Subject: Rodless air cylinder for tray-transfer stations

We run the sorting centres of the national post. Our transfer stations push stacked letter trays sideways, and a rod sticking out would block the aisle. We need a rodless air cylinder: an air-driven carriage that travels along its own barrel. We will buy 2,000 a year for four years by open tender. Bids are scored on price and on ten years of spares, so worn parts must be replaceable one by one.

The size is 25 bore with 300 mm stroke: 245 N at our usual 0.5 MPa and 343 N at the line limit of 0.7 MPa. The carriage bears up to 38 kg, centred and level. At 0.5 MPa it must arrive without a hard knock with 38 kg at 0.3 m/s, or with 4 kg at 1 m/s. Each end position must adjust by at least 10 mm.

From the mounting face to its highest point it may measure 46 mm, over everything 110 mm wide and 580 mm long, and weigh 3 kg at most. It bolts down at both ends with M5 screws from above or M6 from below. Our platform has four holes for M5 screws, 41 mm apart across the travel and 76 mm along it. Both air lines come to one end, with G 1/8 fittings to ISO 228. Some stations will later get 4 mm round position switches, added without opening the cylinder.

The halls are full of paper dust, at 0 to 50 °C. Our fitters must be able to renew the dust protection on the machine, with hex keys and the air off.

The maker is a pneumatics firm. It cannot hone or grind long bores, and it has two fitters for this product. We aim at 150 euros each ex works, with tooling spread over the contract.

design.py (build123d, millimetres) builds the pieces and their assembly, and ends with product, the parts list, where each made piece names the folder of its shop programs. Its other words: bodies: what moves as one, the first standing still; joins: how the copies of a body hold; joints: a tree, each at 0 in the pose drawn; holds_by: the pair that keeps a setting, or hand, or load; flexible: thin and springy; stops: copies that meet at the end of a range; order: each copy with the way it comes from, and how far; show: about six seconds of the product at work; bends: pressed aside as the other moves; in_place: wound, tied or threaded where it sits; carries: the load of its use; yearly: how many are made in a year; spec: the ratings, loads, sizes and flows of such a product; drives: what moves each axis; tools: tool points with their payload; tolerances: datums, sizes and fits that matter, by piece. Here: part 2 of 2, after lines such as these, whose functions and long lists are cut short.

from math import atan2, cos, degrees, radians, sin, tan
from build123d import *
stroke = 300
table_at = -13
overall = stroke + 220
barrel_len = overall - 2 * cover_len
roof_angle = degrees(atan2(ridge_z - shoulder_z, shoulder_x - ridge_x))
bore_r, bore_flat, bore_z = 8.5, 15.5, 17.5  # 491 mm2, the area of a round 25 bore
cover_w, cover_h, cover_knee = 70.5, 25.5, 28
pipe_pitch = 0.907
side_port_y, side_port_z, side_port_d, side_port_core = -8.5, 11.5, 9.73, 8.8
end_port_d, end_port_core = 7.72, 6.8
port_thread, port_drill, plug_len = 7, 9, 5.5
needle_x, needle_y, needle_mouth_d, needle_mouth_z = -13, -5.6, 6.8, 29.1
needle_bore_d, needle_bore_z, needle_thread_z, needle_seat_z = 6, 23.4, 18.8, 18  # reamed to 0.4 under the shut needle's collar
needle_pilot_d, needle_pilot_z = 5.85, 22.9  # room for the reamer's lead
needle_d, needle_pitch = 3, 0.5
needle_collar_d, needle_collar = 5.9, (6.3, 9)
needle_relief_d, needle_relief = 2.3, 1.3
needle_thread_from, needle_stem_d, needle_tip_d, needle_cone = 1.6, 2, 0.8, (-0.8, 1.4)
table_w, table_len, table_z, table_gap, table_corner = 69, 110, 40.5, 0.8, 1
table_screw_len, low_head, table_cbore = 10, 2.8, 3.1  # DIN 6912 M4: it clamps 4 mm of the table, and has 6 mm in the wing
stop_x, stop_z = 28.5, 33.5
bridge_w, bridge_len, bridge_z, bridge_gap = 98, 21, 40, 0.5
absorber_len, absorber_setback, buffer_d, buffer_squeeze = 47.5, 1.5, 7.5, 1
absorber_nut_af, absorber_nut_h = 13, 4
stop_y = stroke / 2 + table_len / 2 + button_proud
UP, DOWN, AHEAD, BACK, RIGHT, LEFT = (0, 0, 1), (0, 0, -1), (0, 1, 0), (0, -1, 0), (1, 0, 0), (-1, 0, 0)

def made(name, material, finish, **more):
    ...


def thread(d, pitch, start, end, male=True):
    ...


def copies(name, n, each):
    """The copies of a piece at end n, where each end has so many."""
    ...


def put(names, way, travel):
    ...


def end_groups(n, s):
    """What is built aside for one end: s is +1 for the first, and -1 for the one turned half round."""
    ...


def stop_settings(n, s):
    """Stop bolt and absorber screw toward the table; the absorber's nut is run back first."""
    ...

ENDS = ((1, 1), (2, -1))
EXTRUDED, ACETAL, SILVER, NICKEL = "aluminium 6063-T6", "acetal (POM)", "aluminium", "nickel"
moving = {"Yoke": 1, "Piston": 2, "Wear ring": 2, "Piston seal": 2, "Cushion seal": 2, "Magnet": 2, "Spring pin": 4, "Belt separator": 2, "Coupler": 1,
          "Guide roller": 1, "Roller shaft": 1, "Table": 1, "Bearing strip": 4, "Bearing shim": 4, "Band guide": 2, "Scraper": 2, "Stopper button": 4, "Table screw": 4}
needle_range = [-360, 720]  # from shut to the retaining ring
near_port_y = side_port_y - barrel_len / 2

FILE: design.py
# Air, 0.15 to 0.7 MPa, comes from an outside five-port valve to the near cover's two 1/8 side ports; there are no electrics.
# The left port feeds the near chamber; the right one feeds the far chamber through the barrel's right passage.
# Thrust is 74 N at 0.15 MPa against about 40 N of drag; at 0.5 MPa, 245 N leaves 150 N to speed up 38 kg.
# Payload and speed are each a limit of their own: an air cushion takes 2.7 J at 0.5 MPa (5 kg at 1 m/s, 38 kg at 0.38 m/s), wherever the stop bolt is set.
# With the bolt right in and the needle nearly shut, 0.25 J is left for the stop. An adjuster that is moved off its head cover has less cushion or none,
# and then the table may arrive with 0.25 J at most (5 kg at 0.3 m/s, 38 kg at 0.11 m/s). The machine that the cylinder is bolted into guards the table's ends.
# Four greased bearing strips carry the table on the two slopes of the roof and centre it: 0.33 MPa at 38 kg. The table has no skirts, so the
# wear rings hold it down and back the strips sideways, with 0.11 of play; they take up to 0.8 MPa when it presses on its stop bolt, and 0.6 MPa at 9 N m of roll.
product = {
    "name": "Rodless air cylinder, 25 bore, 300 stroke, with stroke adjusters",
    "yearly": 2000,
    "pieces": {
        **made("Barrel", EXTRUDED, SILVER),
        **made("Head cover", "aluminium A380", "#d4d6d8 paint", threads=[{"male": False, "d": needle_d, "pitch": needle_pitch,
                                                       "from": [needle_x, needle_y, needle_pilot_z], "to": [needle_x, needle_y, needle_thread_z]}]),
        **made("Cushion spigot", "aluminium 6061-T6", SILVER),
        **made("Cushion needle", "free-cutting steel 11SMnPb30", NICKEL, threads=thread(needle_d, needle_pitch, needle_thread_from, needle_collar[0] - needle_relief)),
        **made("Belt clamp", ACETAL, "#8f8a78 plastic"),
        **made("Dust band", "stainless spring steel 301", "#8b8680 stainless steel", flexible=True),
        **made("Yoke", EXTRUDED, SILVER),
        **made("Piston", "aluminium A380", SILVER),
        **made("Wear ring", ACETAL, "white plastic"),
        **made("Piston seal", "rubber NBR", "black rubber"),
        **made("Belt separator", ACETAL, "white plastic"),
        **made("Coupler", "sintered steel", "blackened steel"),
        **made("Guide roller", ACETAL, "white plastic"),
        **made("Table", EXTRUDED, "#a88f68 anodised aluminium"),
        **made("Bearing strip", ACETAL, "black plastic"),
        **made("Bearing shim", "stainless steel 304", "stainless steel"),
        **made("Band guide", ACETAL, "black plastic"),
        **made("Scraper", "rubber NBR", "black rubber"),
        **made("Stopper button", "cold-heading steel C10C", NICKEL),
        **made("Adjuster bridge", "aluminium 6061-T6", SILVER, threads=[{"male": False, "d": 10, "pitch": 1,
                                                                       "from": [stop_x, -bridge_len / 2, stop_z], "to": [stop_x, bridge_len / 2, stop_z]}]),
        **made("Clamp jaw", EXTRUDED, SILVER),
        "Cover screw": {"bought": "ISO4762 M5x25", "finish": NICKEL},
        "Table screw": {"bought": "low head socket cap screw DIN 6912 M4 x 10, 8.8", "material": "steel", "finish": NICKEL, "grams": 1.6,
                        "threads": thread(4, 0.7, 0, -table_screw_len)},
        "Jaw screw": {"bought": "ISO4762 M4x20", "finish": NICKEL},
        "Band screw": {"bought": "ISO4026 M3x5", "finish": "blackened steel"},
        "Stop bolt": {"bought": "ISO4026 M5x30", "finish": NICKEL},
        "Stop nut": {"bought": "ISO4035 M5", "finish": NICKEL},
        "Roller shaft": {"bought": "ISO2338 2x20", "finish": "stainless steel"},
        "Magnet": {"bought": "neodymium disc magnet 8 x 6, N42, diametrically magnetised", "material": "NdFeB", "finish": NICKEL, "grams": 2.3},
        "Bypass O-ring": {"bought": "ORING 3x1.05", "material": "rubber NBR"},
        "Needle O-ring": {"bought": "ORING 4.4x1", "material": "rubber NBR"},
        "Barrel gasket": {"bought": "NBR O-ring, 24 bore, 1.5 cord, laid oval", "material": "rubber NBR", "finish": "black rubber", "grams": 0.2},
        "Seal belt": {"bought": "extruded polyurethane seal belt, 60 Shore D, cut to length", "material": "TPU", "finish": "#d9c9a0 plastic", "grams": 7.4},
        "Band lining": {"bought": "extruded soft PVC lining strip for dust bands, cut to length", "material": "PVC", "finish": "black plastic", "grams": 5.5, "flexible": True},
        "Cushion seal": {"bought": "pneumatic cushion seal 6 x 10 x 3", "material": "rubber NBR", "finish": "black rubber", "grams": 0.2},
        "Spring pin": {"bought": "spring pin ISO 8752 3 x 30", "material": "spring steel", "finish": "blackened steel", "grams": 1},
        "Retaining ring": {"bought": "push-in retaining ring for a 6 bore", "material": "spring steel", "finish": "blackened steel", "grams": 0.03},
        "End plug": {"bought": "hexagon socket taper plug R 1/16, with sealant", "material": "steel", "finish": NICKEL, "grams": 1.7,
                     "threads": thread(end_port_d, pipe_pitch, 0, -plug_len)},
        "Side plug": {"bought": "hexagon socket taper plug R 1/8, with sealant", "material": "steel", "finish": NICKEL, "grams": 2.7,
                      "threads": thread(side_port_d, pipe_pitch, 0, -plug_len)},
        "Bottom plug": {"bought": "hexagon socket taper plug R 1/16, with sealant", "material": "steel", "finish": NICKEL, "grams": 1.7,
                        "threads": thread(end_port_d, pipe_pitch, 0, -plug_len)},
        "Absorber body": {"bought": "elastomer shock absorber M10 x 1", "material": "steel", "finish": "#b5a68a steel", "grams": 24,
                          "threads": thread(10, 1, 0, -absorber_len)},
        "Absorber buffer": {"bought": "elastomer shock absorber M10 x 1", "material": "TPU", "finish": "#b8ad55 plastic", "grams": 0.6},
        "Absorber nut": {"bought": "lock nut M10 x 1, 13 across flats", "material": "steel", "finish": "#b5a68a steel", "grams": 2,
                         "threads": thread(10, 1, 0, absorber_nut_h, male=False)},
    },
    "bodies": {
        "frame": ["Barrel-1"],
        "carriage": [copy for name, count in moving.items() for copy in copies(name, 1, count)],
        **{f"needle {n}": [f"Cushion needle-{n}", f"Needle O-ring-{n}"] for n, s in ENDS},
        **{f"stop bolt {n}": [f"Stop bolt-{n}"] for n, s in ENDS},
        **{f"absorber {n}": [f"Absorber body-{n}", f"Absorber buffer-{n}"] for n, s in ENDS},
        **{f"absorber nut {n}": [f"Absorber nut-{n}"] for n, s in ENDS},
    },
    "joins": [
        ["Dust band-1", "Band lining-1", "glue"],
        *[[copy, "Table-1", "press"] for name in ("Stopper button", "Bearing strip", "Band guide", "Scraper") for copy in copies(name, 1, moving[name])],
        *[[f"{name}-{n}", f"Head cover-{n}", "press"] for name in ("Cushion spigot", "Retaining ring") for n, s in ENDS],
        *[[f"Belt separator-{n}", "Yoke-1", "snap"] for n, s in ENDS],
        *[[pin, other, "press"] for n, s in ENDS for pin in copies("Spring pin", n, 2) for other in ("Yoke-1", f"Piston-{n}")],
        *[[f"Magnet-{n}", f"Piston-{n}", "glue"] for n, s in ENDS],
    ],
    "tolerances": {"together": [["Yoke", "Piston"]]},
    "joints": [
        {"name": "stroke", "type": "slide", "on": "frame", "moves": "carriage", "at": [0, table_at, bore_z], "axis": AHEAD,
         "range": [-stroke / 2 - table_at, stroke / 2 - table_at]},
        *[{"name": f"cushion {n}", "type": "screw", "on": "frame", "moves": f"needle {n}", "pitch": needle_pitch, "axis": UP, "range": needle_range,
           "at": [s * needle_x, s * (needle_y - barrel_len / 2), needle_seat_z], "holds_by": [f"Needle O-ring-{n}", f"Head cover-{n}"]} for n, s in ENDS],
        *[joint for n, s in ENDS for joint in stop_settings(n, s)],
    ],
    "stops": [
        {"joint": "stroke", "at": -stroke / 2 - table_at, "between": ["Stopper button-4", "Stop bolt-1"]},
        {"joint": "stroke", "at": stroke / 2 - table_at, "between": ["Stopper button-2", "Stop bolt-2"]},
        *[{"joint": f"cushion {n}", "at": at, "between": [f"Cushion needle-{n}", f"{name}-{n}"]}
          for at, name in zip(needle_range, ("Head cover", "Retaining ring")) for n, s in ENDS],
    ],
    "bends": [
        ["Absorber buffer-1", "Stopper button-3"], ["Absorber buffer-2", "Stopper button-1"],
        # The belt's dip and the band's hump travel with these pieces, which lead them or wall their way; both stand on the frame
        *[["Seal belt-1", copy] for name in ("Belt separator", "Yoke", "Piston", "Wear ring", "Piston seal") for copy in copies(name, 1, moving[name])],
        *[[band, copy] for band in ("Band lining-1", "Dust band-1")
          for name in ("Belt separator", "Yoke", "Guide roller", "Band guide", "Scraper") for copy in copies(name, 1, moving[name])],
    ],
    "drives": [{"joint": "stroke", "by": ["Barrel-1", "Piston-1"], "rated": 245, "peak": 343, "speed": 1000, "brake": False}],  # at 0.5 and 0.7 MPa
    "tools": [{"on": "Table-1", "at": [0, table_at, table_z], "payload_kg": 38}],
    "carries": [{"on": ["Table-1"], "newtons": 373}],
    "order": [
        *[group for n, s in ENDS for group in end_groups(n, s)],
        {"group": "coupler", "steps": [{"put": ["Coupler-1"]}, put("Guide roller-1", UP, 10), put("Roller shaft-1", LEFT, 25)]},
        {"group": "piston group", "steps": [
            {"put": ["Yoke-1"]}, *[put(f"Belt separator-{n}", (0, s, 0), 15) for n, s in ENDS], *[put(f"@piston {n}", (0, s, 0), 35) for n, s in ENDS],
            # A fixture holds the wear rings in line with the yoke while the pin holes are reamed.
            # The yoke's far flank lies on a grooved anvil; a stepped punch drives each pin through wall, piston and wall, until it is centred
            put(copies("Spring pin", 1, 4), RIGHT, 40), put("@coupler", UP, 15)]},
        {"group": "band", "steps": [{"put": ["Band lining-1"]}, put("Dust band-1", UP, 15)]},
        # Built upside down, with the shims that the height of the yoke's wings over the roof asks for
        {"group": "table", "steps": [
            {"put": ["Table-1"]}, *[put(copies("Stopper button", n, 2), (0, s, 0), 15) for n, s in ENDS],
            *[put(copies(name, n, 2), (-s * sin(radians(roof_angle)), 0, -cos(radians(roof_angle))), 15) for name in ("Bearing shim", "Bearing strip") for n, s in ENDS],
            *[put(copies(name, 1, 2), DOWN, 15) for name in ("Band guide", "Scraper")]]},
        {"put": ["Barrel-1"]},
        put("@piston group", BACK, 330),
        {"put": ["Seal belt-1"], "in_place": "threaded"},
        # The lined band is laid over the open roller, and the table set down over it: four screws free band and scrapers again
        put("@band", UP, 20), put("@table", UP, 25), put(copies("Table screw", 1, 4), UP, 20),
        *[step for n, s in ENDS for step in (
            put(f"@cover {n}", (0, -s, 0), 65), put(copies("Cover screw", n, 3), (0, -s, 0), 35),
            put(f"Belt clamp-{n}", (0, -s, 0), 25), put(copies("Band screw", n, 2), UP, 15))],
        *[step for n, s in ENDS for step in (
            put(f"@adjuster {n}", UP, 30), put(f"Clamp jaw-{2 * n - 1}", (s, 0, 0), 20), put(f"Clamp jaw-{2 * n}", (-s, 0, 0), 20),
            put(copies("Jaw screw", n, 4), UP, 30))],
    ],
    "show": [
        {"move": {"stroke": stroke / 2 - table_at}, "seconds": 1.5},
        {"move": {"stroke": -stroke / 2 - table_at}, "seconds": 2},
        {"move": {"stroke": stroke / 2 - table_at}, "seconds": 1.5},
        {"move": {"stroke": 0}, "seconds": 1},
    ],
    "spec": {
        "size": [bridge_w, overall, table_z],
        "grams": 2450,
        "flows": [{"of": "air", "bar": 7, "in": [-s * (cover_w / 2 - 2), near_port_y, side_port_z], "out": [0, -s * stop_y, bore_z], "bore": 2.5} for n, s in ENDS],
        "mates": [["Table-1", "M5"], ["Head cover-1", "M6"], ["Head cover-1", "G1/8"]],
        "loads": [{"in": "Barrel-1", "bar": 7}, {"joint": "stroke", "newtons": 343}],
    },
}
